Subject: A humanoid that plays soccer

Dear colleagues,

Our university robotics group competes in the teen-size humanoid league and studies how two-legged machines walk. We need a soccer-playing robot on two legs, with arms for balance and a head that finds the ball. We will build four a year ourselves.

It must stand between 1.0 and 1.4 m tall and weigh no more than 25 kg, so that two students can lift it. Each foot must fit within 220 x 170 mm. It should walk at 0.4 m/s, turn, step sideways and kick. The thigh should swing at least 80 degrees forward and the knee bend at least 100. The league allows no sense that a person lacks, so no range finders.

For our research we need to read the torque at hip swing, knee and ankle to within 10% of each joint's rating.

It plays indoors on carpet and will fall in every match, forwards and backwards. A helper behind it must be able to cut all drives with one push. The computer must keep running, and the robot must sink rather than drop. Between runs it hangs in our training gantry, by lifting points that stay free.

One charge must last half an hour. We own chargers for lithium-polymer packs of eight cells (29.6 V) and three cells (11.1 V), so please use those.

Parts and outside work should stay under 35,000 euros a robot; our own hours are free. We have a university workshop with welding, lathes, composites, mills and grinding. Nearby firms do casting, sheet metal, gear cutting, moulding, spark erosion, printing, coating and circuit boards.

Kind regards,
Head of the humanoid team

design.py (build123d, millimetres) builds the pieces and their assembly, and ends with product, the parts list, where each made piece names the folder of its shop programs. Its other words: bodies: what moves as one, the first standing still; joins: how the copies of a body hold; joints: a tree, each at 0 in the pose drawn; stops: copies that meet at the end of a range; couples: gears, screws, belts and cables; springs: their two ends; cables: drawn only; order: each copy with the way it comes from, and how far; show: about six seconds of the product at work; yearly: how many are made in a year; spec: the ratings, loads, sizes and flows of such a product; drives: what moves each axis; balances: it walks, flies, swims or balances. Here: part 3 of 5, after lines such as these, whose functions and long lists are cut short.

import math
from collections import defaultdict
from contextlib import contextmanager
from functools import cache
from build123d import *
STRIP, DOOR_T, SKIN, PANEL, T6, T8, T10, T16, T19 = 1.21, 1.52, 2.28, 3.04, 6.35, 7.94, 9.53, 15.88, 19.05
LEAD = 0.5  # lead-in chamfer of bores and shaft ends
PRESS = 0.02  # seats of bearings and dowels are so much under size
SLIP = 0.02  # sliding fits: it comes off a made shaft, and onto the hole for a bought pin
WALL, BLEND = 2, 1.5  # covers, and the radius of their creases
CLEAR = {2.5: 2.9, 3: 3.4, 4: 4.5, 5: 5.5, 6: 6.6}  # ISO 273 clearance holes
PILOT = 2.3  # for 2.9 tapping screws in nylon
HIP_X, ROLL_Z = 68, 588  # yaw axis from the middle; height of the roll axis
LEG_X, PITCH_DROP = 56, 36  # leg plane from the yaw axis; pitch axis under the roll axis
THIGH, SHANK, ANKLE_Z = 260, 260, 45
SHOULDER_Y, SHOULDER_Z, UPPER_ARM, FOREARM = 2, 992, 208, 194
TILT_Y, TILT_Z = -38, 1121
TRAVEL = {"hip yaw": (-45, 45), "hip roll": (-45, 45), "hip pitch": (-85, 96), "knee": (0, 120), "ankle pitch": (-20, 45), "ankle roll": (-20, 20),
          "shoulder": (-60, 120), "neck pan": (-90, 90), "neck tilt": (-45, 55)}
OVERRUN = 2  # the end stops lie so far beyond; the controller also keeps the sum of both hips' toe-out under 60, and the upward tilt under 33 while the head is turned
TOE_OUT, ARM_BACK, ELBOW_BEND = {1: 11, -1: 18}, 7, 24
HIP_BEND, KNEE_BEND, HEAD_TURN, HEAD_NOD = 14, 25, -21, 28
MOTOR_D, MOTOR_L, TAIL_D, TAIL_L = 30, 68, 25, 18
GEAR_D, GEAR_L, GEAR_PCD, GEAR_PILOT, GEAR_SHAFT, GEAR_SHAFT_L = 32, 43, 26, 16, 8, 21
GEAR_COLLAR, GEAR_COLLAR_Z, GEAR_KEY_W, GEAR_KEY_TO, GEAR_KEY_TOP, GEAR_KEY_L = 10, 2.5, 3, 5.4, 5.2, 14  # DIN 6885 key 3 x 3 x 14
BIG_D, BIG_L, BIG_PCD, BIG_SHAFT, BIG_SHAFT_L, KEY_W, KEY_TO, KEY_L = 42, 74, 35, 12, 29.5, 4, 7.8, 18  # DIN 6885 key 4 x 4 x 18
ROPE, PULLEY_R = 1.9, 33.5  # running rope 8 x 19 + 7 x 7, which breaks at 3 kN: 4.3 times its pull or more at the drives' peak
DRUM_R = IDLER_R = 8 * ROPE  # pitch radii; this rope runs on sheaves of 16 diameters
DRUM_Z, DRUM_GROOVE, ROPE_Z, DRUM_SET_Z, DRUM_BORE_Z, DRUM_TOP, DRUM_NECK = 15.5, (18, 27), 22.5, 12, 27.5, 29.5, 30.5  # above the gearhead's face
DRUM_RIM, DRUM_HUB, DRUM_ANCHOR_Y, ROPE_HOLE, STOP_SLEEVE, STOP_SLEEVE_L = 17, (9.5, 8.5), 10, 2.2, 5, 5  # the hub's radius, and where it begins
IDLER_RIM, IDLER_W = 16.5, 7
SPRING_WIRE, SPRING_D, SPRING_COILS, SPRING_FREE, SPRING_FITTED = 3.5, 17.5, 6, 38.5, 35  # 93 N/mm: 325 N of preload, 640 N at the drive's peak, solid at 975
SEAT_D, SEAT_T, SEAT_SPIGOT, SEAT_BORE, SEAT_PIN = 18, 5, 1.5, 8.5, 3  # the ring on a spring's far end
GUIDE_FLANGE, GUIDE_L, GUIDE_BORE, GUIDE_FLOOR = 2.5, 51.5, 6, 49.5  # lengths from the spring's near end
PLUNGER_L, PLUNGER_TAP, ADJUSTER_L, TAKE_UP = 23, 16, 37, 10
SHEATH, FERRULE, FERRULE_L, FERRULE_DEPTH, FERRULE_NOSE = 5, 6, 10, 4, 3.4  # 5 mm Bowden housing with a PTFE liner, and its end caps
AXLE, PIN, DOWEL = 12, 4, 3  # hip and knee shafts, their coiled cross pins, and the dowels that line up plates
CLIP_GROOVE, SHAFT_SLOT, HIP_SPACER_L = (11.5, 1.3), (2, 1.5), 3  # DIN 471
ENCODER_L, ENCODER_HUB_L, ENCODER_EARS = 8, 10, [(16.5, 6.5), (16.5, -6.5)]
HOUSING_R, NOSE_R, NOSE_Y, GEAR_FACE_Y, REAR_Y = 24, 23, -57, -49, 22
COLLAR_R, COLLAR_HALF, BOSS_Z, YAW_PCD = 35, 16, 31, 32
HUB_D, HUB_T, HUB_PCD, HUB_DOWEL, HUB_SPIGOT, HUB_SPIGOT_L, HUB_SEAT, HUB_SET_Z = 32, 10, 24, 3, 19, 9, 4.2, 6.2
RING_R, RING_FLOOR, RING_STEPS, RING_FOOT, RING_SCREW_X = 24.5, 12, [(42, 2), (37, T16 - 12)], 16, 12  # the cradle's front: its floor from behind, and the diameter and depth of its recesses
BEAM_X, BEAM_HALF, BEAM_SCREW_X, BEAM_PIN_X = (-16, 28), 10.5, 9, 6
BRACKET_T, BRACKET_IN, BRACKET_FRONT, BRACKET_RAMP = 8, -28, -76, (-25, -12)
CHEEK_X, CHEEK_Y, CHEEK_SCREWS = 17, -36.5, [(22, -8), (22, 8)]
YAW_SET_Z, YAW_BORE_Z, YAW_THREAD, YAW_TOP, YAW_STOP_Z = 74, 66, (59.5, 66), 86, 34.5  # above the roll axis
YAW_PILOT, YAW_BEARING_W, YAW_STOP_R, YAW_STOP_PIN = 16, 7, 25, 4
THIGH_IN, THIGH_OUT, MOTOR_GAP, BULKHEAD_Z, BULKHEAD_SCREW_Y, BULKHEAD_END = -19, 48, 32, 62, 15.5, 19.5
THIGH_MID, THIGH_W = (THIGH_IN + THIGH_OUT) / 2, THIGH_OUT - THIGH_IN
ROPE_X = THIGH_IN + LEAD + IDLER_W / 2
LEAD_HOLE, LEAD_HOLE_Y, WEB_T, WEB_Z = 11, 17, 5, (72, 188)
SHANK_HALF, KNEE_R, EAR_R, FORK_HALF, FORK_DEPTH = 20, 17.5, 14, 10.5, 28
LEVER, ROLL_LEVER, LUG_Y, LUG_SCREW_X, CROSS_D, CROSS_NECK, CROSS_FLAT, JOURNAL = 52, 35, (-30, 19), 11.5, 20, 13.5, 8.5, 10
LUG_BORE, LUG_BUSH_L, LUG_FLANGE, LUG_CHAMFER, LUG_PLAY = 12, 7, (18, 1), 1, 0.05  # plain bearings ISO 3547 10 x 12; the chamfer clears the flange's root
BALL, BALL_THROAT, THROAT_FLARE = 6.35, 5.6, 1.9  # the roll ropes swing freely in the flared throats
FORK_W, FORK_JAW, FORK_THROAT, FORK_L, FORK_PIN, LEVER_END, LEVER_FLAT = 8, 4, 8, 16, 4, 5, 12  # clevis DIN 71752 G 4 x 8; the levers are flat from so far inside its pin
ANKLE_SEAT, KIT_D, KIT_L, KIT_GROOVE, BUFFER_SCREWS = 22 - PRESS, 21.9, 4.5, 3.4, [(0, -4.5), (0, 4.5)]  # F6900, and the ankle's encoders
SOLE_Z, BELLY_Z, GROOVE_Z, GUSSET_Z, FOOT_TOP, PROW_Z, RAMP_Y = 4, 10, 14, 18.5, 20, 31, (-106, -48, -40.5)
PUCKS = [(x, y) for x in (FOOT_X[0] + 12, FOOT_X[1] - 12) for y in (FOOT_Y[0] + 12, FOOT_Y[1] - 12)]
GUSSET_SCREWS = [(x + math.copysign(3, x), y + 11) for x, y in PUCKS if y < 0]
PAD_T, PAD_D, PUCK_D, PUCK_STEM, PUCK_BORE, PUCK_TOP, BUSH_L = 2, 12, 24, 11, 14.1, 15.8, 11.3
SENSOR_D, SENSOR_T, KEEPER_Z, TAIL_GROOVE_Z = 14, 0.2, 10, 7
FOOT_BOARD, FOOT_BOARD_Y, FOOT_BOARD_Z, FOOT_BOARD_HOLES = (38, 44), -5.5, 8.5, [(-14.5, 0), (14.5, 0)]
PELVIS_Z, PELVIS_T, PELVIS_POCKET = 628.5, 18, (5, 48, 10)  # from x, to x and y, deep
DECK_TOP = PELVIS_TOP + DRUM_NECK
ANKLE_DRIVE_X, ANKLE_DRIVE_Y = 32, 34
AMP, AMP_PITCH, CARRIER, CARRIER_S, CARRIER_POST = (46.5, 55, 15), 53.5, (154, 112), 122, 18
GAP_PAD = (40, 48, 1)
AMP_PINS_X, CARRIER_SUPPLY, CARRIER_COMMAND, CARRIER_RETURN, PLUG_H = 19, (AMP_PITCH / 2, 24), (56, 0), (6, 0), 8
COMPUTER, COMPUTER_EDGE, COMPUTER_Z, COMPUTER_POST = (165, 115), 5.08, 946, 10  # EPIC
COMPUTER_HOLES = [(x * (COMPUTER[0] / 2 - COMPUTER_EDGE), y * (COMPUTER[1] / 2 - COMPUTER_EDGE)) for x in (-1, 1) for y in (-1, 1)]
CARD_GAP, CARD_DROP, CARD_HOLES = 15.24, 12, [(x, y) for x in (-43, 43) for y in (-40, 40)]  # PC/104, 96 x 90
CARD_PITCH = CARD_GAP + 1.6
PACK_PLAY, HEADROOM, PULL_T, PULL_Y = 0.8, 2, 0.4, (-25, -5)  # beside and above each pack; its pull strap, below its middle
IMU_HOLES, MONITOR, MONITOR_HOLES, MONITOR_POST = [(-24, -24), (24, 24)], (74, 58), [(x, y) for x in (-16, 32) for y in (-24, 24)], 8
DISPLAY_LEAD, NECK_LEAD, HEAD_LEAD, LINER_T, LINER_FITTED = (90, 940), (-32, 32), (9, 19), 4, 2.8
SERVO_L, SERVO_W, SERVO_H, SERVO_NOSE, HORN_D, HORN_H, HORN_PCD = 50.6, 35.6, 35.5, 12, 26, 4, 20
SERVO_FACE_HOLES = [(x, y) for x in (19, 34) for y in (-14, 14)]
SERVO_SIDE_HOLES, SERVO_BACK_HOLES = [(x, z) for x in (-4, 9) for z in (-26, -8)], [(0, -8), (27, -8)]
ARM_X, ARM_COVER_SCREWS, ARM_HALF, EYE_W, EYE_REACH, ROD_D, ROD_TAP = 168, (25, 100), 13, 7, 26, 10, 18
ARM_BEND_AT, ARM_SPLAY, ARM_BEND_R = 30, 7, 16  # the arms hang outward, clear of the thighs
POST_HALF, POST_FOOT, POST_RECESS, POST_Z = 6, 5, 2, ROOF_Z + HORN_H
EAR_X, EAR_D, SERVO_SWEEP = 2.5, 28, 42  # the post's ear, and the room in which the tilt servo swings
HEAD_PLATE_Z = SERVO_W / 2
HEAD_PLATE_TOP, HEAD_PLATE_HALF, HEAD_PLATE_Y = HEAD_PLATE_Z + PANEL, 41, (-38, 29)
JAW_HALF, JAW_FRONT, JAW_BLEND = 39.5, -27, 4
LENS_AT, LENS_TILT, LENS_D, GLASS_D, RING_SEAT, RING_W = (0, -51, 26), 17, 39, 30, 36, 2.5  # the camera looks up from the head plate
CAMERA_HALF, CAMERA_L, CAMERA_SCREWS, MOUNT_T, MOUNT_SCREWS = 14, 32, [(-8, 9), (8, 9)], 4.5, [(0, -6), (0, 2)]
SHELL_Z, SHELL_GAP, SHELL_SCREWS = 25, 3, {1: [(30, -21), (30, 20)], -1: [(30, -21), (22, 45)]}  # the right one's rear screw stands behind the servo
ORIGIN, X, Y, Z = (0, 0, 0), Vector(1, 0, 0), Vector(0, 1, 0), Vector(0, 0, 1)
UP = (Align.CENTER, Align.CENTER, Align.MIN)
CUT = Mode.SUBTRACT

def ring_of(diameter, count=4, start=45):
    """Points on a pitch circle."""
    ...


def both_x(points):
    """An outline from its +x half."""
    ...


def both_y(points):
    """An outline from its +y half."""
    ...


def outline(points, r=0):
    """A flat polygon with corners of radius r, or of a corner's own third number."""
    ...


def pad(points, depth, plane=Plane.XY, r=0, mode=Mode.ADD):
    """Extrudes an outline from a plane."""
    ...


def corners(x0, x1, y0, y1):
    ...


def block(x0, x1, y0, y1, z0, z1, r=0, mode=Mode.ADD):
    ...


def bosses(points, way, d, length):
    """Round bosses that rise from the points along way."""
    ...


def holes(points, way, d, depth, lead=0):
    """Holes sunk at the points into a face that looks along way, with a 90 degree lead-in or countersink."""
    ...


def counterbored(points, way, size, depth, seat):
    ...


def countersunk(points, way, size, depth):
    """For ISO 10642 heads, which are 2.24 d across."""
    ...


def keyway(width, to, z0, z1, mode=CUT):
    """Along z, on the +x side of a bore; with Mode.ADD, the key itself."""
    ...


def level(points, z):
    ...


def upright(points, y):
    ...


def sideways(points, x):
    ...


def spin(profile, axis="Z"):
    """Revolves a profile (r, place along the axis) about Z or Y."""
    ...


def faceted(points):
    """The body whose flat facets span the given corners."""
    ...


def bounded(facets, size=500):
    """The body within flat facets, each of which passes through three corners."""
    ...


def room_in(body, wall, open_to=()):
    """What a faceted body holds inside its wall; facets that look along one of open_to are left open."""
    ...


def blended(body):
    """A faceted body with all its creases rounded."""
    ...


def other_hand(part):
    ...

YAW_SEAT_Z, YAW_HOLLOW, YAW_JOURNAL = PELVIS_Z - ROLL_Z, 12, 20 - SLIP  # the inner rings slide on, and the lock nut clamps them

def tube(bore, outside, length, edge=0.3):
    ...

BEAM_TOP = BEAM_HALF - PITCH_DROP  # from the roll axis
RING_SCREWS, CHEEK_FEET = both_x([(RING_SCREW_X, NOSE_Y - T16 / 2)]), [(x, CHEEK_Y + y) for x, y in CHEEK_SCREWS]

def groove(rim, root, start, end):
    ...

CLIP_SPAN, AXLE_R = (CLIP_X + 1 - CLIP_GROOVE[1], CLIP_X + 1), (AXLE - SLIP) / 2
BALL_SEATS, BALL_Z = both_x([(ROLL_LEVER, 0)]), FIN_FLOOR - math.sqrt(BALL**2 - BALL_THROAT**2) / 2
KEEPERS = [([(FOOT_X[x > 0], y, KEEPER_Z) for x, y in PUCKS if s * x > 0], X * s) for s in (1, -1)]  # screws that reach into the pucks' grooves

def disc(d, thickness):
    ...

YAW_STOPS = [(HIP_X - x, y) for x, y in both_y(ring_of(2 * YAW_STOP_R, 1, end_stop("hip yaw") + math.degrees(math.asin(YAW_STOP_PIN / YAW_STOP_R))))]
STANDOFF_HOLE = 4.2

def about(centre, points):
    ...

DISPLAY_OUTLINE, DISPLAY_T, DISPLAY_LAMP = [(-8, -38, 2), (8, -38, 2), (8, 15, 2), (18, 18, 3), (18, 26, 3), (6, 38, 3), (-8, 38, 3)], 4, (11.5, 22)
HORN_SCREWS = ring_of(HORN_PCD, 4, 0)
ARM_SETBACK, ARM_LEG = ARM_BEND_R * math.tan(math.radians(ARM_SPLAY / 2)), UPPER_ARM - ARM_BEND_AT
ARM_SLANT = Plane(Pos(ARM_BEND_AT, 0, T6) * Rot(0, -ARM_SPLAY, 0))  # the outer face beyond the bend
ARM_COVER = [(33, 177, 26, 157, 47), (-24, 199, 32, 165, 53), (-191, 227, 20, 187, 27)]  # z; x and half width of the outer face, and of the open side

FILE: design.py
ARM_COVER_SEAT, ARM_COVER_RAKE = ARM_HALF + 13, 0.15  # its edges and creases rise to the rear
ARM_COVER_POSTS = [(ARM_X + p.Z, -p.X) for p in (ARM_SLANT.from_local_coords((along, 0, -T6 / 2)) for along in ARM_COVER_SCREWS)]


@cache
def make_left_arm_cover():
    skin = faceted([(x, s * y, z + s * y * ARM_COVER_RAKE) for z, *edges in ARM_COVER for x, y in (edges[:2], edges[2:]) for s in (1, -1)])
    screws = upright(ARM_COVER_POSTS, ARM_HALF)
    room, outside = room_in(skin, WALL, (-X, -Z)), blended(skin)
    with BuildPart() as piece:
        add(skin)
        add(room, mode=CUT)
        bosses(screws, Y, 11, 45)
        for x, y, z in screws:
            block(x, x + 45, y + 1, y + 45, z - WALL, z + WALL)  # rib from each boss to the outer face
        add(outside, mode=Mode.INTERSECT)
        counterbored([(x, 60, z) for x, _, z in screws], Y, 3, 60 - ARM_HALF, 60 - ARM_COVER_SEAT)  # from behind
    return piece.part


@cache
def make_right_arm_cover():
    return other_hand(make_left_arm_cover())


# ---------------------------------------------------------------- neck and head


@cache
def make_neck_post():
    """Stands on the pan servo's horn and leans forward to the tilt axis."""
    top = POST_Z + POST_FOOT
    with BuildPart() as piece:
        with BuildSketch(Plane.YZ):
            add(outline([(-8, top), (10, top), (14.5, 1052, 10), (-3, 1089), (TILT_Y + 10.5, TILT_Z + 9), (TILT_Y - 10.5, TILT_Z - 9), (-19, 1080, 20), (-8, 1048, 20)]))
            with Locations((TILT_Y, TILT_Z)):
                Circle(EAR_D / 2)
        extrude(amount=POST_HALF, both=True)
        block(-13, 13, -8, 10, POST_Z, top)
        for d, to in ((2 * SERVO_SWEEP, TILT_SERVO_X + LEAD), (EAR_D + 2, EAR_X)):
            holes([(-POST_HALF, TILT_Y, TILT_Z)], -X, d, POST_HALF + to)
        for x in (-POST_HALF, POST_HALF - POST_RECESS):
            pad([(-2.5, 1042), (10.5, 1049), (-7, 1088), (-16, 1084), (-4.5, 1052)], POST_RECESS, Plane.YZ.offset(x), 2.6, CUT)
        counterbored(sideways(about((TILT_Y, TILT_Z), HORN_SCREWS), POST_HALF), X, 2.5, POST_HALF - EAR_X, 1)
        holes(level(HORN_SCREWS[::2], top), Z, CLEAR[2.5], POST_FOOT)
    return piece.part


TILT_SERVO_X = EAR_X - HORN_H
HEAD_SERVO_SCREWS = [(TILT_SERVO_X + z, x) for x, z in SERVO_SIDE_HOLES]
JAW_SCREWS = [(-JAW_HALF, x, z) for x, z in SERVO_BACK_HOLES]
CAMERA = Plane(LENS_AT, X, -Y.rotate(Axis.X, -LENS_TILT)).offset(-CAMERA_L)  # its back face


@cache
def make_head_plate():
    """Lies on the tilt servo and carries the shells, and the camera in the notch between its prongs."""
    (front, rear), half, notch = HEAD_PLATE_Y, HEAD_PLATE_HALF, LENS_D / 2 + 1
    x, y = SHELL_SCREWS[-1][1]
    with BuildPart() as piece:
        pad([(-half, rear), *both_x([(-half, front), (6 - half, front), (-notch, JAW_FRONT), (-notch, -18)]), (half, rear), (7 - x, rear), (7 - x, y + 6), (-7 - x, y + 6), (-7 - x, rear)], PANEL, r=2.5)
        countersunk(level(HEAD_SERVO_SCREWS, PANEL), Z, 2.5, PANEL)
        holes(level(MOUNT_SCREWS, PANEL), Z, 2.5, PANEL)
        holes([(s * x, y, PANEL) for s, points in SHELL_SCREWS.items() for x, y in points], Z, CLEAR[3], PANEL)
        holes(level([HEAD_LEAD], PANEL), Z, LEAD_HOLE, PANEL)
    return piece.part


def behind_camera(depth):
    return [CAMERA.from_local_coords(p) for p in level(CAMERA_SCREWS, -depth)]


@cache
def make_camera_mount():
    """Stands on the head plate between the shells"""
    with BuildPart() as piece:
        pad(corners(-13, 13, -5, CAMERA_HALF), 3.5, CAMERA.offset(-3.5))
        block(-4.5, 4.5, -16, MOUNT_SCREWS[1][1] + 4, HEAD_PLATE_TOP, HEAD_PLATE_TOP + MOUNT_T)
        split(bisect_by=Plane.XY.offset(HEAD_PLATE_TOP), keep=Keep.TOP)
        holes(behind_camera(0), CAMERA.z_dir, CLEAR[2.5], 3.5)
        holes(level(MOUNT_SCREWS, HEAD_PLATE_TOP + MOUNT_T), Z, CLEAR[2.5], MOUNT_T)
    return piece.part


# Corners of the left shell. Broad bands run round its flat cheek: the front, the temple and the top
TEMPLE, CROWN, TAIL = [(58, -51, 73), (36, -52, 79)], (43, 4, 96), [(47, 129, 61), (21, 130, 73)]  # outer and inner
CHEEK_FOOT, TAIL_FOOT, BROW = (49, -39, 26), (41, 108, SHELL_Z), (18, -43, 47)
CHEEK, INNER_FACE = [TEMPLE[0], CHEEK_FOOT, TAIL[0]], [CROWN, TAIL[1], BROW]
SHELL_FACETS = [CHEEK, [*TEMPLE, CHEEK_FOOT], [*TEMPLE, CROWN], [CROWN, *TAIL], [*TAIL, TAIL_FOOT], INNER_FACE, [BROW, (43, -39, 26), (20, -29, SHELL_Z)],
                level([(10, 0), (40, 0), (40, 90)], SHELL_Z), sideways([(0, 30), (90, 30), (90, 40)], SHELL_GAP)]
SHELL_RIDGE, SHELL_RIDGE_H = [(1, 95), (2.8, 95), (-38.2, 50), (-40, 50)], 0.8  # down the inner face


def on_facet(facet, places):
    """The points of a facet at these y and z, and the way that it looks."""
    a, b, c = map(Vector, facet)
    way = (b - a).cross(c - a).normalized()
    return [Vector(a.X - (way.Y * (y - a.Y) + way.Z * (z - a.Z)) / way.X, y, z) for y, z in places], way


LAMPS = {1: on_facet(CHEEK, [(-29, 58), (-27, 43)]), -1: on_facet(INNER_FACE, [(-23, 54)])}


def head_shell(side):
    skin = bounded(SHELL_FACETS)
    outside = blended(skin)
    with BuildPart() as ridge:
        pad(SHELL_RIDGE, CROWN[0] + 2, Plane.YZ)
        with Locations(X * -SHELL_RIDGE_H):
            add(skin, mode=Mode.INTERSECT)

    def camera_room(extra):
        holes([CAMERA.origin], -CAMERA.z_dir, LENS_D + 1 + 2 * extra, 2 * CAMERA_L)
        block(0, 17 + extra, -26 - extra, 28 + extra, 0, 41 + extra, mode=CUT)

    with BuildPart() as room:
        add(room_in(skin, WALL))
        camera_room(WALL)
        holes(level(SHELL_SCREWS[side], HEAD_PLATE_TOP), -Z, 8, 11)
    with BuildPart() as piece:
        add(outside)
        add(ridge.part)
        camera_room(0)
        bosses(level(SHELL_SCREWS[side], HEAD_PLATE_TOP), Z, 8, 6)
        add(room.part, mode=CUT)
        holes(level(SHELL_SCREWS[side], HEAD_PLATE_TOP), -Z, PILOT, 9)
        holes([(17, 6, 34)], -X, 11, 4)  # leads go in, powder comes out
        holes([(24, 85, SHELL_Z)], -Z, 8, 4)
        holes(*LAMPS[side], 5, 4)
    return piece.part


@cache
def make_left_head_shell():
    return head_shell(1)


@cache
def make_right_head_shell():
    return other_hand(head_shell(-1))


@cache
def make_jaw():
    """Open above and behind, with a slot for the neck. Its collar closes the face and the sides up to the head plate."""
    collar, inside = JAW_HALF - 0.7, JAW_HALF - WALL
    with BuildPart() as piece:
        pad([(JAW_FRONT, -2), (JAW_FRONT - 2, -38), (-6, -37), (57, -18), (48, 3), (37, 5)], 2 * JAW_HALF, Plane.YZ.offset(-JAW_HALF))
        fillet([edge for edge in piece.edges().filter_by_position(Axis.Y, -30, JAW_FRONT - 0.5) if abs(edge.center().X) > 1], JAW_BLEND)
        fillet([edge for edge in piece.edges() if edge.bounding_box().max.Z < -17], BLEND)
        pad(both_x([(collar, JAW_FRONT + 0.7, JAW_BLEND - 0.5), (collar, HEAD_PLATE_Y[1])]), HEAD_PLATE_Z + 2.5, Plane.XY.offset(-3))
        pad([(JAW_FRONT + 2.7, 20), (JAW_FRONT + 2.7, -35.8), (-6.3, -35), (60, -15), (60, 20)], 2 * inside, Plane.YZ.offset(-inside), mode=CUT)
        block(-POST_HALF - 1, POST_HALF + 1, JAW_FRONT + 2.7, 60, -40, 0, mode=CUT)
        holes([CAMERA.offset(-2 * WALL).origin], -CAMERA.z_dir, LENS_D + 1, CAMERA_L)
        holes([(JAW_HALF, 41, -2)], X, 2.5, 2 * JAW_HALF)
        seat = TILT_SERVO_X - SERVO_H + JAW_HALF
        bosses(JAW_SCREWS, X, 8, seat)
        countersunk(JAW_SCREWS, -X, 2.5, seat)
    return piece.part


LENS_RING = tube(RING_SEAT + 0.1, LENS_D, RING_W)


@cache
def make_lens_ring():
    with BuildPart() as piece:
        spin(LENS_RING)
    return piece.part


# ---------------------------------------------------------------- bought parts

# Head diameter, head height and key size by thread
HEADS = {"ISO4762": {2.5: (4.5, 2.5, 2), 3: (5.5, 3, 2.5), 4: (7, 4, 3), 5: (8.5, 5, 4)}, "ISO7380": {3: (5.7, 1.65, 2), 4: (7.6, 2.2, 2.5), 6: (10.5, 3.3, 4)},
         "ISO10642": {2.5: (5.6, 0, 1.5), 3: (6.72, 0, 2)}, "ISO4026": {4: (4, 0, 2), 5: (5, 0, 2.5)}, "TAPPING": {2.2: (4.2, 1.8, 1.5), 2.9: (5.5, 2.4, 2)}}
SCREW_KINDS = {"Cap screw": "ISO4762", "Button screw": "ISO7380", "Sunk screw": "ISO10642", "Set screw": "ISO4026", "Tapping screw": "TAPPING"}


def screw_size(name):
    kind, size = name.rsplit(" ", 1)
    return SCREW_KINDS[kind], *map(float, size.lstrip("M").split("x"))


@cache
def make_screw(name):
    standard, d, length = screw_size(name)
    across, high, key = HEADS[standard][d]
    head = {"ISO4762": [(d / 2, 0), (across / 2, 0), (across / 2, high, high / 10)], "ISO10642": [(d / 2, (d - across) / 2), (across / 2, 0)], "ISO4026": [(d / 2, 0)]}
    dome = [(d / 2, 0), (across / 2, 0), (across / 2, 0.25 * high), (across * 0.38, 0.72 * high), (key * 0.62, high)]
    with BuildPart() as piece:
        spin([(0, -length), (d / 2, -length, d / 10), *head.get(standard, dome), (0, high)])
        with BuildSketch(Plane.XY.offset(high)):
            RegularPolygon(key / 2, 6, major_radius=False)
        extrude(amount=-0.45 * d, mode=CUT)
    return piece.part


def turned(profile):
    with BuildPart() as piece:
        spin(profile)
    return piece.part


@cache
def make_dowel(d, length):
    return turned([(0, 0), (d / 2, 0, d / 10), (d / 2, length, d / 10), (0, length)])


@cache
def make_standoff(length):
    return turned(tube(3, STANDOFF_HOLE, length, 0.1))


@cache
def make_clinch_nut():
    return turned([(1.5, -0.9), (STANDOFF_HOLE / 2, -0.9), (STANDOFF_HOLE / 2, 0), (3.15, 0), (3.15, 1.5), (1.5, 1.5)])


# Bore, outside, width, the inner ring's outside, flange
BEARINGS = {"6802": (15, 24, 5, 17.8, 0), "6901": (12, 24, 6, 15.8, 0), "6805": (25, 37, 7, 28.8, 0), "6709": (45, 55, 6, 48.4, 0), "F6900": (10, 22, 6, 13.8, 25),
            "71804": (20, 32, YAW_BEARING_W, 23.8, 0)}
FLANGE_T = 1.5
ANKLE_SHIM_T = FORK_HALF - FLANGE_T - CROSS_FLAT


@cache
def make_inner_ring(kind):
    bore, _, width, land, _ = BEARINGS[kind]
    return turned(corners(bore / 2, land / 2, 0, width))


@cache
def make_outer_ring(kind):
    _, outside, width, land, flange = BEARINGS[kind]
    rim = [(flange / 2, 0), (flange / 2, FLANGE_T), (outside / 2, FLANGE_T)] if flange else [(outside / 2, 0, 0.3)]
    shield = land / 2 + 0.05
    return turned([(shield, 0.3), (outside / 2 - 1.4, 0.3), (outside / 2 - 1.4, 0), *rim, (outside / 2, width, 0.3), (outside / 2 - 1.4, width), (outside / 2 - 1.4, width - 0.3), (shield, width - 0.3)])


def gear_motor(d, length, shaft, pilot, pcd, size):
    """Gearhead, motor and encoder in a row, from the mounting face down."""
    motor, tail = -length - MOTOR_L, -length - MOTOR_L - TAIL_L
    nose = [(pilot / 2 - 0.01, 0), (pilot / 2 - 0.01, 2, 0.3), (shaft / 2 + 0.03, 2)] if pilot else [(shaft / 2 + 0.03, 0)]
    with BuildPart() as piece:
        spin([(0, tail), (TAIL_D / 2, tail, 1), (TAIL_D / 2, motor), (MOTOR_D / 2, motor, 1), (MOTOR_D / 2, -length), (d / 2, -length, 1), (d / 2, 0, 0.3), *nose, (shaft / 2 + 0.03, -15), (0, -15)])
        holes(level(ring_of(pcd), 0), Z, size, 9)
        block(-5, 5, -2.5, 2.5, tail, tail + 5, mode=CUT)  # keyed socket for motor and encoder
    return piece.part


@cache
def make_gear_motor():
    return gear_motor(GEAR_D, GEAR_L, GEAR_COLLAR, GEAR_PILOT, GEAR_PCD, 3)


@cache
def make_gear_motor_shaft():
    with BuildPart() as piece:
        spin([(0, -15), (GEAR_COLLAR / 2, -15), (GEAR_COLLAR / 2, GEAR_COLLAR_Z), (GEAR_SHAFT / 2 - 0.01, GEAR_COLLAR_Z), (GEAR_SHAFT / 2 - 0.01, GEAR_SHAFT_L, LEAD), (0, GEAR_SHAFT_L)])
        keyway(GEAR_KEY_W - 0.02, GEAR_KEY_TOP, GEAR_SHAFT_L - LEAD - GEAR_KEY_L, GEAR_SHAFT_L - LEAD, Mode.ADD)
    return piece.part


@cache
def make_roll_drive():
    return gear_motor(BIG_D, BIG_L, BIG_SHAFT, 0, BIG_PCD, 4)


@cache
def make_roll_drive_shaft():
    with BuildPart() as piece:
        spin([(0, -15), (BIG_SHAFT / 2 - 0.01, -15), (BIG_SHAFT / 2 - 0.01, BIG_SHAFT_L, LEAD), (0, BIG_SHAFT_L)])
        keyway(KEY_W - 0.02, KEY_TO - 0.3, BIG_SHAFT_L - LEAD - KEY_L, BIG_SHAFT_L - LEAD, Mode.ADD)
    return piece.part


@cache
def make_idler():
    mid = THIGH_IN - ROPE_X
    half = [(3, mid), (4.5, mid), (4.5, -IDLER_W / 2), (IDLER_RIM, -IDLER_W / 2), (IDLER_RIM, -1.8), (IDLER_R - ROPE / 2, -0.8)]
    return turned(both_y(half))


@cache
def make_encoder():
    with BuildPart() as piece:
        Cylinder(AXLE / 2 + 8, ENCODER_L, align=UP)
        pad(both_y([(0, 10), (20, 10, 3)]), 2)
        holes([(0, 0, ENCODER_L)], Z, AXLE + 3.6, ENCODER_L)
        holes([(0, 0, 0)], -Z, AXLE + 8, LEAD)
        holes(level(ENCODER_EARS, 2), Z, CLEAR[2.5], 2)
    return piece.part


@cache
def make_encoder_hub():
    """Its collar is drawn clamped on the shaft."""
    return turned(tube(2 * AXLE_R, AXLE + 3.5, ENCODER_HUB_L))


@cache
def make_kit_encoder():
    return turned([(JOURNAL / 2 + 1.8, 0), (KIT_D / 2, 0), (KIT_D / 2, KIT_L, 0.3), (JOURNAL / 2 + 1.8, KIT_L)])


@cache
def make_kit_encoder_hub():
    return turned(corners(JOURNAL / 2, JOURNAL / 2 + 1.75, 0.3, KIT_L))


@cache
def make_lug_bush():
    """z = 0 is under its flange."""
    (flange, thickness), bore, outside = LUG_FLANGE, JOURNAL / 2 + 0.025, (LUG_BORE + PRESS) / 2
    return turned([(bore, -thickness), (flange / 2, -thickness), (flange / 2, 0), (outside, 0), (outside, LUG_BUSH_L - thickness, 0.3), (bore, LUG_BUSH_L - thickness)])


@cache
def make_nut(bore, outside, height):
    with BuildPart() as piece:
        spin(tube(bore, outside, height))
        with PolarLocations(outside / 2, 4, 45):
            Box(2.4, 3, height, align=UP, mode=CUT)
    return piece.part


@cache
def make_hex_nut():
    """ISO 4032 M6"""
    with BuildPart() as piece:
        with BuildSketch():
            RegularPolygon(5, 6, major_radius=False)
            Circle(3, mode=CUT)
        extrude(amount=5.2)
    return piece.part


TURNBUCKLE_L, ROPE_FORK_L = 84, 30


def fork_end(shank):
    """A clevis DIN 71752 G 4 x 8 on its M4 stud, from the pin up to the rope's swage."""
    with BuildPart() as piece:
        pad([(-FORK_W / 2, -LEVER_END, 3), (FORK_W / 2, -LEVER_END, 3), (FORK_W / 2, FORK_THROAT + 2), (-FORK_W / 2, FORK_THROAT + 2)], FORK_W, Plane.YZ.offset(-FORK_W / 2))
        spin([(0, FORK_THROAT), (FORK_W / 2 - 0.1, FORK_THROAT), (FORK_W / 2 - 0.1, FORK_L, LEAD), (2, FORK_L), *shank])
        block(-FORK_JAW / 2 - 0.05, FORK_JAW / 2 + 0.05, -FORK_W, FORK_W, -FORK_W, FORK_THROAT, mode=CUT)
        holes([(FORK_W / 2, 0, 0)], X, FORK_PIN + SLIP, FORK_W)
    return piece.part


@cache
def make_turnbuckle():
    return fork_end([(2, 42), (4, 42, 1), (4, TURNBUCKLE_L - 4, 1), (2, TURNBUCKLE_L - 4), (2, TURNBUCKLE_L), (0, TURNBUCKLE_L)])


@cache
def make_rope_fork():
    return fork_end([(2, ROPE_FORK_L, LEAD), (0, ROPE_FORK_L)])


CLEVIS_GROOVE = (1.6, FORK_W + 0.3, FORK_W + 0.94)  # DIN 6799 3.2


@cache
def make_clevis_pin():
    """z = 0 is under its head."""
    return turned([(0, -1), (3, -1, 0.3), (3, 0), (FORK_PIN / 2 - 0.01, 0), *groove(FORK_PIN / 2 - 0.01, *CLEVIS_GROOVE), (FORK_PIN / 2 - 0.01, FORK_W + 2.5, 0.4), (0, FORK_W + 2.5)])


@cache
def make_e_clip():
    with BuildPart() as piece:
        Cylinder(3.5, 0.6, align=UP)
        Cylinder(CLEVIS_GROOVE[0], 0.6, align=UP, mode=CUT)
        block(0, 4, -1.35, 1.35, 0, 0.6, mode=CUT)
    return piece.part


@cache
def make_rope_ball():
    with BuildPart() as piece:
        Sphere(BALL / 2)
        Cylinder(ROPE / 2, BALL, mode=CUT)
    return piece.part


@cache
def make_rope_terminal():
    return turned(tube(ROPE, STOP_SLEEVE, STOP_SLEEVE_L))


ADJUSTER_THREAD, SWAGE_L = PLUNGER_TAP + 2, 15
STUD_AT = SPRING_FITTED + SEAT_T / 2 + SEAT_PIN - PLUNGER_L + PLUNGER_TAP - 1 - TAKE_UP / 2  # its tip, from the spring's near end


@cache
def make_rope_adjuster():
    """A stud that is swaged on the rope; z = 0 is its tip, and its hexagon stands out of the spring's guide."""
    with BuildPart() as piece:
        spin([(0, 0), (2, 0, 0.4), (2, ADJUSTER_THREAD), (0, ADJUSTER_THREAD)])
        with BuildSketch(Plane.XY.offset(ADJUSTER_THREAD)):
            RegularPolygon(2.25, 6, major_radius=False)
        extrude(amount=ADJUSTER_L - ADJUSTER_THREAD)
        holes([(0, 0, ADJUSTER_L)], Z, ROPE, SWAGE_L)
    return piece.part


@cache
def make_ferrule():
    """From the floor of its seat: the lined nose keeps the rope off the metal."""
    return turned([(ROPE_HOLE / 2, -3.5), (FERRULE_NOSE / 2, -3.5), (FERRULE_NOSE / 2, 0), (FERRULE / 2, 0, 0.2), (FERRULE / 2, FERRULE_L), (SHEATH / 2, FERRULE_L), (SHEATH / 2, 1.5), (ROPE_HOLE / 2, 1.5)])


@cache
def make_coiled_pin(length):
    return turned([(1, 0), (PIN / 2, 0, 0.4), (PIN / 2, length, 0.4), (1, length)])


@cache
def make_shim(bore, thickness):
    """DIN 988"""
    return turned(corners(bore / 2 + 0.05, bore / 2 + 3, 0, thickness))


@cache
def make_circlip():
    with BuildPart() as piece:
        Cylinder(7.6, 1, align=UP)
        Cylinder(CLIP_GROOVE[0] / 2, 1, align=UP, mode=CUT)
        block(0, 8, -1, 1, 0, 1, mode=CUT)
    return piece.part


@cache
def make_grommet(panel):
    r = LEAD_HOLE / 2
    return turned([(r - 1, -1), (r + 1, -1), (r + 1, 0), (r, 0), (r, panel), (r + 1, panel), (r + 1, panel + 1), (r - 1, panel + 1)])


@cache
def make_force_sensor():
    return disc(SENSOR_D, SENSOR_T)


SERVO_TAPS = [*[((x, y, 0), -Z) for x, y in SERVO_FACE_HOLES], *[((x, s * SERVO_W / 2, z), -Y * s) for x, z in SERVO_SIDE_HOLES for s in (1, -1)],
              *[((x, s * y, -SERVO_H), Z) for x, y in SERVO_BACK_HOLES for s in (1, -1)]]


@cache
def make_servo():
    """x runs along the case, away from the horn."""
    with BuildPart() as piece:
        block(-SERVO_NOSE, SERVO_L - SERVO_NOSE, -SERVO_W / 2, SERVO_W / 2, -SERVO_H, 0)
        chamfer(piece.edges().filter_by(Axis.Z), 3)
        holes([(0, 0, 0)], Z, 8.06, 8)
        for at, way in SERVO_TAPS:
            holes([at], -way, 2.5, 6.5)
    return piece.part


@cache
def make_servo_horn():
    with BuildPart() as piece:
        spin([(0, -8), (4, -8), (4, 0.2), (HORN_D / 2, 0.2), (HORN_D / 2, HORN_H), (0, HORN_H)])
        holes(level(HORN_SCREWS, HORN_H), Z, 2.5, HORN_H - 0.2)
    return piece.part


@cache
def make_eye_bolt():
    """DIN 444: the eye lies about z, and the shank runs along x."""
    with BuildPart() as piece:
        Cylinder(7, EYE_W, align=UP)
        bosses([(0, 0, EYE_W / 2)], X, 6, 40)
        holes([(0, 0, EYE_W)], Z, 6.1, EYE_W)
    return piece.part


@cache
def make_rope_eye():
    with BuildPart() as piece:
        spin([(0, -T6), (2.5, -T6), (2.5, 0), (5.5, 0), (4, 5.2), (0, 5.2)])
        with Locations((0, 0, 12)):
            Torus(6.5, 2, rotation=(0, 90, 0))
    return piece.part


def case(length, width, height, r=2, through=(), d=0):
    with BuildPart() as piece:
        block(-length / 2, length / 2, -width / 2, width / 2, 0, height, r)
        if through:
            holes(level(through, height), Z, d, height)
    return piece.part


@cache
def make_amplifier():
    """Lies with its base on the chest's side, and has its two rows of pins in the carrier."""
    with BuildPart() as piece:
        add(case(*AMP[:2], AMP[2] - 2.5))
        for x in (-AMP_PINS_X, AMP_PINS_X):
            block(x - 1.5, x + 1.5, -11, 11, AMP[2] - 2.5, AMP[2])
    return piece.part


@cache
def make_pack(size):
    return case(size[0], size[2], size[1], 3)


@cache
def make_pull_strap(size):
    """A sewn loop round a pack, with a free tail that lies under the door."""
    half, depth = size[0] / 2, size[1]
    with BuildPart() as piece:
        block(-half - PULL_T, half + PULL_T, *PULL_Y, -PULL_T, depth + PULL_T)
        block(-half, half, *PULL_Y, 0, depth, mode=CUT)
        block(-10, 10, PULL_Y[1], PULL_Y[1] + 45, -PULL_T, 0)
    return piece.part


@cache
def make_gap_pad():
    return case(*GAP_PAD, 0)


@cache
def make_imu():
    return case(58, 58, 22, 4, IMU_HOLES, CLEAR[3])


@cache
def make_computer():
    """With its processor's heat sink, its sockets and the four posts of the card stack."""
    posts = [(x, y - CARD_DROP) for x, y in CARD_HOLES]
    with BuildPart() as piece:
        add(case(*COMPUTER, 1.6, 0))
        for k in range(8):
            block(-28 + 6 * k, -25 + 6 * k, -30, 14, 1.6, 12)
        for x in (-72, 54):
            block(x, x + 18, -10, 44, 1.6, 14)
        block(-36, 36, 40, 48, 1.6, 10)
        bosses(level(posts, 1.6), Z, 6, CARD_GAP)
        holes(level(posts, CARD_PITCH), Z, 3, 12)
        holes(level(COMPUTER_HOLES, 1.6), Z, 3.2, 1.6)
    return piece.part


@cache
def make_card(spacers):
    with BuildPart() as piece:
        block(-48, 48, -45, 45, 0, 1.6)
        block(-15, 15, -15, 15, 1.6, 5 if spacers else 9)
        for x in (-44, 35):
            block(x, x + 9, -32, 32, 1.6, 9)
        block(-34, 34, -44, -36, 0.1 - CARD_GAP, 0)  # stacking connector
        if spacers:
            bosses(level(CARD_HOLES, 1.6), Z, 6, CARD_GAP)
        holes(level(CARD_HOLES, CARD_PITCH), Z, 3.2, CARD_PITCH)
    return piece.part


@cache
def make_relay():
    with BuildPart() as piece:
        block(-13, 13, -13, 13, 0, 25, 2)
        block(-6, 6, 12, 25, 0, 3)
        holes([(0, 20, 3)], Z, CLEAR[3], 3)
        with GridLocations(14, 14, 2, 2), Locations((0, 0, 25)):
            Box(6.3, 0.8, 9, align=UP)
    return piece.part


@cache
def make_stop_button():
    return turned([(0, -30), (7, -30), (7, -14), (8, -14), (8, 0), (11, 0), (11, 4), (7, 4), (7, 10), (15, 10), (15, 16, 3), (0, 17)])


@cache
def make_main_switch():
    return turned([(0, -30), (7, -30), (7, -14), (8, -14), (8, 0), (9, 0), (9, 2, LEAD), (6, 2), (6, 3.5, LEAD), (0, 3.5)])


@cache
def make_fuse_holder():
    return turned([(0, -34), (5, -34), (5, -12), (6, -12), (6, 0), (8, 0), (8, 3), (6, 3), (6, 9, 1), (0, 9)])


BREAKER_DEPTH, LEAD_FUSE_L = 30, 9


@cache
def make_breaker():
    """z = 0 is the panel's inner face; its button stands outside."""
    with BuildPart() as piece:
        block(-8, 8, -15, 15, -BREAKER_DEPTH, 0, 2)
        spin([(0, 0), (6, 0), (6, 10, LEAD), (3, 10), (3, 15, LEAD), (0, 15)])
        bosses(level(both_y([(0, 9)]), -BREAKER_DEPTH), -Z, 4, 6)
    return piece.part


@cache
def make_lead_fuse():
    return disc(3, LEAD_FUSE_L)


@cache
def make_display():
    with BuildPart() as piece:
        pad(DISPLAY_OUTLINE, DISPLAY_T, Plane.XY.offset(-DISPLAY_T))
        block(-5, 5, -33, 33, -0.4, 0, 1, CUT)
        holes([(*DISPLAY_LAMP, 0)], Z, 5, DISPLAY_T)
    return piece.part


@cache
def make_lamp():
    return turned([(0, -3.5), (2.5, -3.5), (2.5, 0), (3, 0), (3, 0.6), (1.5, 1.6), (0, 1.8)])


GLASS_Z = CAMERA_L - 6


@cache
def make_wide_camera():
    """A square case and its lens barrel, which looks along z."""
    barrel, neck = LENS_D / 2 - 0.4, CAMERA_L - RING_W
    with BuildPart() as piece:
        block(-CAMERA_HALF, CAMERA_HALF, -CAMERA_HALF, CAMERA_HALF, 0, 9, 4)
        spin([(0, 9), (13, 9), (13, 10), (barrel, 10, 1), (barrel, neck), (RING_SEAT / 2, neck), (RING_SEAT / 2, CAMERA_L), (RING_SEAT / 2 - 1, CAMERA_L), (GLASS_D / 2, GLASS_Z + 4), (GLASS_D / 2, GLASS_Z), (0, GLASS_Z)])
        holes(level(CAMERA_SCREWS, 0), -Z, 2.5, 7)
    return piece.part


@cache
def make_lens():
    """The front glass in its two retaining rings."""
    rim = GLASS_D / 2 - 0.05
    with BuildPart() as piece:
        with BuildSketch(Plane.XZ):
            with BuildLine():
                Polyline((0, 4), (0, 0), (rim, 0), (rim, 4), (12.5, 4), (12, 3.2), (9.5, 3.2), (9, 2.4), (7, 2.4))
                RadiusArc((7, 2.4), (0, 4), -16.2)
            make_face()
        revolve(axis=Axis.Z)
    return piece.part


# ---------------------------------------------------------------- links and order of assembly

PLACES, BODIES = defaultdict(list), defaultdict(list)
JOINS, JOINTS, STOPS, DRIVES, COUPLES, SPRINGS, CABLES = [], [], [], [], [], [], []
BENCHES = [[]]  # the steps of the robot, and of each group that is being built aside


class Link:
    """A frame on a body. On the right (side -1) whatever is given in it is mirrored."""

    def __init__(self, name, frame, side=1):
        self.name, self.frame, self.side = name, frame, side

    def flip(self, v):
        x, y, z = v
        return Vector(self.side * x, y, z)

    def then(self, at=ORIGIN, turn=ORIGIN, name=None):
        return Link(name or self.name, self.frame * Pos(self.flip(at)) * Rot(turn[0], self.side * turn[1], self.side * turn[2]), self.side)

    def point(self, p):
        return [round(v, 3) for v in (self.frame * Pos(self.flip(p))).position]

    def way(self, v):
        return [round(c, 5) for c in (Rot(*self.frame.orientation) * Pos(self.flip(v).normalized())).position]

def place(piece, link, at=ORIGIN, z=Z, x=None, yz=False):
    """One copy with its origin and axes as given. A right copy is turned so that it looks mirrored: the piece is symmetric about its XZ plane, or with yz about its YZ plane."""
    x = link.flip(x or Plane(ORIGIN, z_dir=z).x_dir) * (link.side if yz else 1)
    PLACES[piece].append(link.frame * Location(Plane(link.flip(at), x, link.flip(z))))
    BODIES[link.name].append(copy := f"{piece}-{len(PLACES[piece])}")
    return copy


def step(copies, link=None, way=None, travel=40):
    """Puts the copies from that way, or along a list of moves."""
    if isinstance(way, list):
        BENCHES[-1].append({"put": copies, "path": [[round(c * Vector(move).length, 3) for c in link.way(move)] for move in way]})
    else:
        BENCHES[-1].append({"put": copies, "from": link.way(way), "travel": travel} if BENCHES[-1] else {"put": copies})
    return copies


def put(piece, link, at=ORIGIN, z=Z, x=None, yz=False, way=None, travel=40):
    return step([place(piece, link, at, z, x, yz)], link, way or z, travel)[0]


def screws(kind, link, points, way, out=0):
    """Screws whose heads lie at the points, or so far out along way."""
    return step([place(kind, link, Vector(p) + Vector(way) * out, way) for p in points], link, way, screw_size(kind)[2] + 6)


def unit(pieces, links, at, z, x=None, way=None, travel=40):
    """The fixed and the moving part of a bought unit."""
    return step([place(piece, link, at, z, x) for piece, link in zip(pieces, links)], links[0], way or z, travel)


def bearing(kind, outer, inner, at, z, way, travel=12):
    return unit([f"Bearing {kind} outer", f"Bearing {kind} inner"], [outer, inner], at, z, None, way, travel)


@contextmanager
def aside(name):
    BENCHES.append([])
    yield "@" + name
    steps = BENCHES.pop()
    BENCHES[0].append({"group": name, "steps": steps})


def join(kind, one, *others):
    JOINS.extend([other, one, kind] for other in others)


def hinge(name, on, moves, axis, span=None, at=ORIGIN, **words):
    JOINTS.append({"name": name, "type": "hinge", "on": on.name, "moves": moves.name, "at": moves.point(at), "axis": [c * moves.side for c in moves.way(axis)], **({"range": span} if span else {}), **words})


def travel_from(axis, stance=0):
    return [end - stance for end in TRAVEL[axis]]


def stopped(joint, axis, stance, low, high):
    """The range of a joint that ends on these pairs of copies; hip yaw and roll are homed against them."""
    span = [end + s * OVERRUN * bool(pair) for end, s, pair in zip(travel_from(axis, stance), (-1, 1), (low, high))]
    STOPS.extend({"joint": joint, "at": at, "between": pair} for at, pair in zip(span, (low, high)) if pair)
    return span


def drive(joint, by, rated, peak, speed):
    DRIVES.append({"joint": joint, "by": by, "rated": round(rated, 1), "peak": round(peak, 1), "speed": round(speed)})


# Motor: 85 mNm at 3.3 A, 8800 rpm. The 32 mm gearheads pass on 70%: the reinforced ones, which bear 8 Nm and 12 at most, 111:1 in the thighs and 123:1 for the ankles, and 159:1 on yaw (6 Nm, limited to 7.5).
# The 42 mm one has four stages and passes on 64%: 320:1, which would give 17 Nm; it bears 15, and 22.5 at most. Servo, on 11.1 V and 1.2 A: 0.5 Nm, 2 at most, 50 rpm
MOTOR_SPEED, ELASTIC_RATIO, ANKLE_RATIO, YAW_RATIO, ROLL_RATIO = 8800 * 6, 111, 123, 159, 320
ELASTIC_RATING, ANKLE_RATING, YAW_RATING, ROLL_RATING, SERVO_RATING = (6.6, 9.7), (7.3, 10.5), (6, 7.5), (15, 22.5), (0.5, 2, 300)
OVER_IDLERS, LINER_FRICTION = 0.97, 0.06  # what a thigh's ropes pass on; greased rope in PTFE
ANKLE_PRELOAD = 255  # N: keeps the return rope taut to about the drive's peak. The ankle's springs are set 0.75 longer than the others for it, and are drawn alike


def through_sheaths(pull, bends):
    """What is left at the ankle of a pull at the drum, the worse way round. bends: for both ropes, the radians that the sheaths turn above and below the spring. The preloaded return rope drags too."""
    left = []
    for (above, below), (back_above, back_below) in ([[math.exp(-LINER_FRICTION * turn) for turn in rope] for rope in ropes] for ropes in (bends, bends[::-1])):
        swing = (pull - ANKLE_PRELOAD * (1 / above - back_above)) / (1 / above + back_above)
        left.append((ANKLE_PRELOAD + swing) * below - (ANKLE_PRELOAD - swing) / back_below)
    return min(left)


def elastic_joint(joint, motor, radius, bends=None):
    """A drum that follows the joint through its two ropes and their springs. The springs' stretch adds to this ratio, and an ankle lever's arm shortens toward the ends of its travel"""
    link, units, _ = motor
    ratio, rating = (ANKLE_RATIO, ANKLE_RATING) if bends else (ELASTIC_RATIO, ELASTIC_RATING)
    pulls = [1000 * torque / DRUM_R for torque in rating]
    torques = [(through_sheaths(pull, bends) if bends else pull * OVER_IDLERS) * radius / 1000 for pull in pulls]
    COUPLES.append({"follows": link.name, "drive": f"{joint} rear spring", "ratio": round(math.degrees((1 if bends else -1) / DRUM_R), 3), "cable": True})
    drive(joint, units, *torques, MOTOR_SPEED / ratio * DRUM_R / radius)


def gear_motor_on(seat, kind, shaft_link):
    """A 32 mm drive with its face at the seat's origin and its shaft along z."""
    units = unit([kind, kind + " shaft"], [seat, shaft_link], ORIGIN, Z, X, -Z, 30)
    screws("Cap screw M3x10", seat, level(ring_of(GEAR_PCD), T8 - 3.5), Z)
    return units


def winch(seat, name, kind):
    rotor = seat.then(name=name)
    units = gear_motor_on(seat, kind, rotor)
    drum = put("Drum", rotor, x=X, travel=22)
    screws("Set screw M4x4", rotor, [(GEAR_KEY_TOP + 4, 0, DRUM_SET_Z)], X)
    hinge(name, seat, rotor, Z)
    return rotor, units, drum


def drum_bearing(seat, name, holder):
    """Gives the inner ring."""
    outer, inner = bearing("6802", seat, seat.then(name=name), (0, 0, DRUM_NECK), Z, -Z)
    join("press", holder, outer)
    return inner


def encoder(fixed, turning, at, z, x):
    units = unit(["Joint encoder", "Joint encoder hub"], [fixed, turning], at, z, x, travel=16)
    screws("Cap screw M2.5x8", fixed, [Plane(at, x, z).from_local_coords((*ear, 2)) for ear in ENCODER_EARS], z)
    return units[1]


def ferrules(link, mouths, way):
    """They are crimped on the sheaths' ends, and the ropes' tension keeps them in their seats."""
    step([place("Ferrule", link, Vector(p) - Vector(way) * FERRULE_DEPTH, way) for p in mouths], link, way, 10)


def spring_ends(start, end, shift=0):
    """The near and the far end of a spring whose guide lies in the middle of a straight run of rope from the motor's side, or so much further on."""
    along = (Vector(end) - Vector(start)).normalized()
    near = (Vector(start) + Vector(end)) / 2 + along * (shift - (GUIDE_L - GUIDE_FLANGE) / 2)
    return near, near + along * SPRING_FITTED


def spring_on(thigh, joint, s, near, far, arm):
    """A spring that slides with its rope, which pulls the joint at this arm; s is -1 in front and 1 behind. Its stud is drawn half run out."""
    link, along = thigh.then(name=f"{joint} {'rear' if s > 0 else 'front'} spring"), (far - near).normalized()
    pin = far + along * (SEAT_T / 2)
    with aside(link.name) as group:
        put("Spring guide", link, near, along, X)
        put("Rope terminal", link, near + along * GUIDE_FLOOR, -along, X, travel=GUIDE_L + 5)
        plunger = put("Spring plunger", link, pin, along, X, way=-along, travel=GUIDE_L)
        spring = put("Series spring", link, near, along, X, travel=GUIDE_L + 2)
        put("Spring seat", link, far, along, X, travel=20)
        join("press", plunger, put("Hard dowel 3x16", link, pin - X * 8, X, way=-X, travel=18))
        put("Rope adjuster", link, near + along * STUD_AT, -along, X, travel=32)
    step([group], link, -along, 150)
    SPRINGS.append({"copy": spring, "from": [link.name, link.point(near)], "to": [link.name, link.point(far)]})
    JOINTS.append({"name": link.name, "type": "slide", "on": thigh.name, "moves": link.name, "at": link.point(near), "axis": link.way(along)})
    COUPLES.append({"follows": link.name, "drive": joint, "ratio": round(math.radians(arm), 4), "cable": True})
    return link, near, far


STANCE = PITCH_DROP + THIGH * math.cos(math.radians(HIP_BEND)) + SHANK * math.cos(math.radians(KNEE_BEND - HIP_BEND)) + ANKLE_Z
TRUNK = Link("trunk", Pos(0, 0, STANCE - ROLL_Z))
BODIES["trunk"] = []
HAND = {1: "left", -1: "right"}
ANKLE_SEATS = {joint: ((ANKLE_DRIVE_X, y, DECK_TOP), (180, 0, math.copysign(90, -y))) for joint, y in (("ankle pitch", -ANKLE_DRIVE_Y), ("ankle roll", ANKLE_DRIVE_Y))}


class Side:
    """The links of one leg and one arm."""

    def __init__(self, s):
        self.hand = hand = HAND[s]
        self.Hand = hand.capitalize()
        self.trunk = Link("trunk", TRUNK.frame, s)
        self.yoke = self.trunk.then((HIP_X, 0, ROLL_Z), (0, 0, TOE_OUT[s]), f"{hand} hip")
        self.cradle = self.yoke.then(name=f"{hand} cradle")
        self.pitch = self.cradle.then((LEG_X, 0, -PITCH_DROP))
        self.thigh = self.pitch.then(turn=(-HIP_BEND, 0, 0), name=f"{hand} thigh")
        self.turned_thigh = self.thigh.then((2 * THIGH_MID, 0, -THIGH), (0, 180, 0))  # the hip's drive is the knee's, end for end
        self.shank = self.thigh.then((0, 0, -THIGH), (KNEE_BEND, 0, 0), f"{hand} shank")
        self.cross = self.shank.then((0, 0, -SHANK), (HIP_BEND - KNEE_BEND, 0, 0), f"{hand} ankle")
        self.foot = self.cross.then((0, 0, -ANKLE_Z), name=f"{hand} foot")
        self.link = self.cross.then((0, LEVER, 0), (KNEE_BEND - HIP_BEND + 8, 0, 0), f"{hand} turnbuckle")
        self.fork = self.cross.then((0, -LEVER, 0), (KNEE_BEND - HIP_BEND - 10.5, 0, 0), f"{hand} rope fork")
        self.arm = self.trunk.then((0, SHOULDER_Y, SHOULDER_Z), (ARM_BACK, 0, 0), f"{hand} arm")
        self.forearm = self.arm.then((ARM_X + T6, 0, -ARM_BEND_AT), (0, -ARM_SPLAY, 0)).then((0, 0, -ARM_LEG), (-ELBOW_BEND, 0, 0))
        self.halves = {"knee": self.thigh, "hip pitch": self.turned_thigh}
        self.motors, self.springs = {}, {}


SIDES = [Side(1), Side(-1)]
NECK = TRUNK.then(turn=(0, 0, HEAD_TURN), name="neck")
HEAD = NECK.then((0, TILT_Y, TILT_Z), (HEAD_NOD, 0, 0), "head")


def build_hip(g):
    yoke, cradle = g.yoke, g.cradle
    with aside(f"{g.hand} cradle front") as front:
        plate = put("Cradle front", cradle, (0, NOSE_Y, 0), -Y, X, yz=True)
        outer, nose = bearing("6805", cradle, yoke, (0, NOSE_Y, 0), -Y, Y)
        join("press", plate, outer, *step([place("Dowel 3x8", cradle, p, -Y) for p in upright(ring_of(HUB_PCD, 2, 0), NOSE_Y - RING_FLOOR + 4)], cradle, -Y, 10))
    with aside(f"{g.hand} cradle rear") as rear:
        plate = put("Cradle rear", cradle, (0, REAR_Y, 0), Y, -X, yz=True)
        outer, tail = bearing("6709", cradle, yoke, (0, REAR_Y, 0), Y, -Y)
        join("press", plate, outer)
    with aside(f"{g.hand} hip") as hip:
        housing = put("Roll housing", yoke, x=X, yz=True)
        units = unit(["Roll drive", "Roll drive shaft"], [yoke, cradle], (0, GEAR_FACE_Y, 0), -Y, Z, Y, 125)
        screws("Cap screw M4x8", yoke, upright(ring_of(BIG_PCD), NOSE_Y + 5.2), -Y)
        shaft = put("Yaw shaft", yoke, x=X, travel=10)
        screws("Cap screw M4x10", yoke, level(ring_of(YAW_PCD), BOSS_Z + 2.8), Z)
        finger = put("Dowel 4x16", yoke, (-12, 0, YAW_STOP_Z), -X, travel=12)
        join("press", shaft, finger)
        step([front], cradle, -Y, 35)
        g.beam = put(f"{g.Hand} cradle beam", cradle, (0, 0, -PITCH_DROP), x=X, yz=True, way=-Z, travel=25)
        step([rear], cradle, Y, 100)
        screws("Cap screw M4x10", cradle, level(RING_SCREWS, BEAM_TOP - BRACKET_T + 4.2), -Z)
        screws("Cap screw M5x16", cradle, upright(both_x([(BEAM_SCREW_X, -PITCH_DROP)]), REAR_Y + T8), Y)
        put("Hip cheek", cradle, (0, CHEEK_Y, 0), X, Z, travel=15)
        screws("Cap screw M3x10", cradle, level(CHEEK_FEET, BEAM_TOP - BRACKET_T + 3.5), -Z)
        floor = NOSE_Y - RING_FLOOR
        put("Roll hub", cradle, (0, floor, 0), -Y, Z, travel=22)
        screws("Cap screw M3x10", cradle, upright(ring_of(HUB_PCD), floor - HUB_T + HUB_SEAT), -Y)
        screws("Set screw M4x8", cradle, [(0, floor - HUB_SET_Z, KEY_TO - 0.3 + 8)], Z)
    join("press", housing, nose, tail)
    posts = step([place("Dowel 4x20", g.trunk, p) for p in level(YAW_STOPS, ROLL_Z + YAW_STOP_Z - 2)], g.trunk, -Z, 15)
    seat = g.trunk.then((HIP_X, 0, ROLL_Z))
    lower = bearing("71804", seat, yoke, (0, 0, YAW_SEAT_Z), Z, -Z)
    step([hip], yoke, -Z, 55)
    put("Yaw spacer", yoke, (0, 0, YAW_SEAT_Z + YAW_BEARING_W), travel=42)
    upper = bearing("71804", seat, yoke, (0, 0, YAW_SEAT_Z + PELVIS_T), -Z, Z, 36)
    join("press", "Pelvis-1", lower[0], upper[0], *posts)
    put("Lock nut", yoke, (0, 0, YAW_SEAT_Z + PELVIS_T), travel=30)
    yaw, roll = f"{g.hand} hip yaw", f"{g.hand} hip roll"
    hinge(yaw, g.trunk, yoke, Z, stopped(yaw, "hip yaw", TOE_OUT[yoke.side], *[[finger, post] for post in posts]))
    hinge(roll, yoke, cradle, -Y, stopped(roll, "hip roll", 0, *[[g.beam, housing]] * 2))
    drive(roll, units, *ROLL_RATING, MOTOR_SPEED / ROLL_RATIO)


def build_foot(g):
    foot = g.foot
    with aside(f"{g.hand} foot") as group:
        frame = put(f"{g.Hand} foot", foot, x=X, yz=True)
        join("glue", frame, *step([place("Force sensor", foot, (x, y, PUCK_TOP)) for x, y in PUCKS], foot, -Z, 16))
        join("press", frame, *step([place("Puck bush", foot, (x, y, SOLE_Z), Z, X * math.copysign(1, x)) for x, y in PUCKS], foot, -Z, 16))
        for puck, sole in zip(*[step([place(piece, foot, (x, y, 0)) for x, y in PUCKS], foot, -Z, 16) for piece in ("Puck", "Sole pad")]):
            join("glue", puck, sole)
        for points, way in KEEPERS:
            screws("Sunk screw M3x8", foot, points, way)
        screws("Button screw M3x5", foot, level(GUSSET_SCREWS, GUSSET_Z), Z)
        g.buffer = put("Roll buffer", foot, (0, 0, FOOT_TOP), -Y, X, yz=True, way=Z, travel=10)
        screws("Cap screw M3x12", foot, level(BUFFER_SCREWS, BELLY_Z + 3.5), -Z)
        put("Foot board", foot, (0, FOOT_BOARD_Y, FOOT_BOARD_Z), -Z, X, yz=True, travel=12)
        screws("Cap screw M2.5x6", foot, level(about((0, FOOT_BOARD_Y), FOOT_BOARD_HOLES), FOOT_BOARD_Z - 1.6), -Z)
        step([place("Rope ball", foot, at) for at in level(BALL_SEATS, BALL_Z)], foot, -Z, 40)
    return group
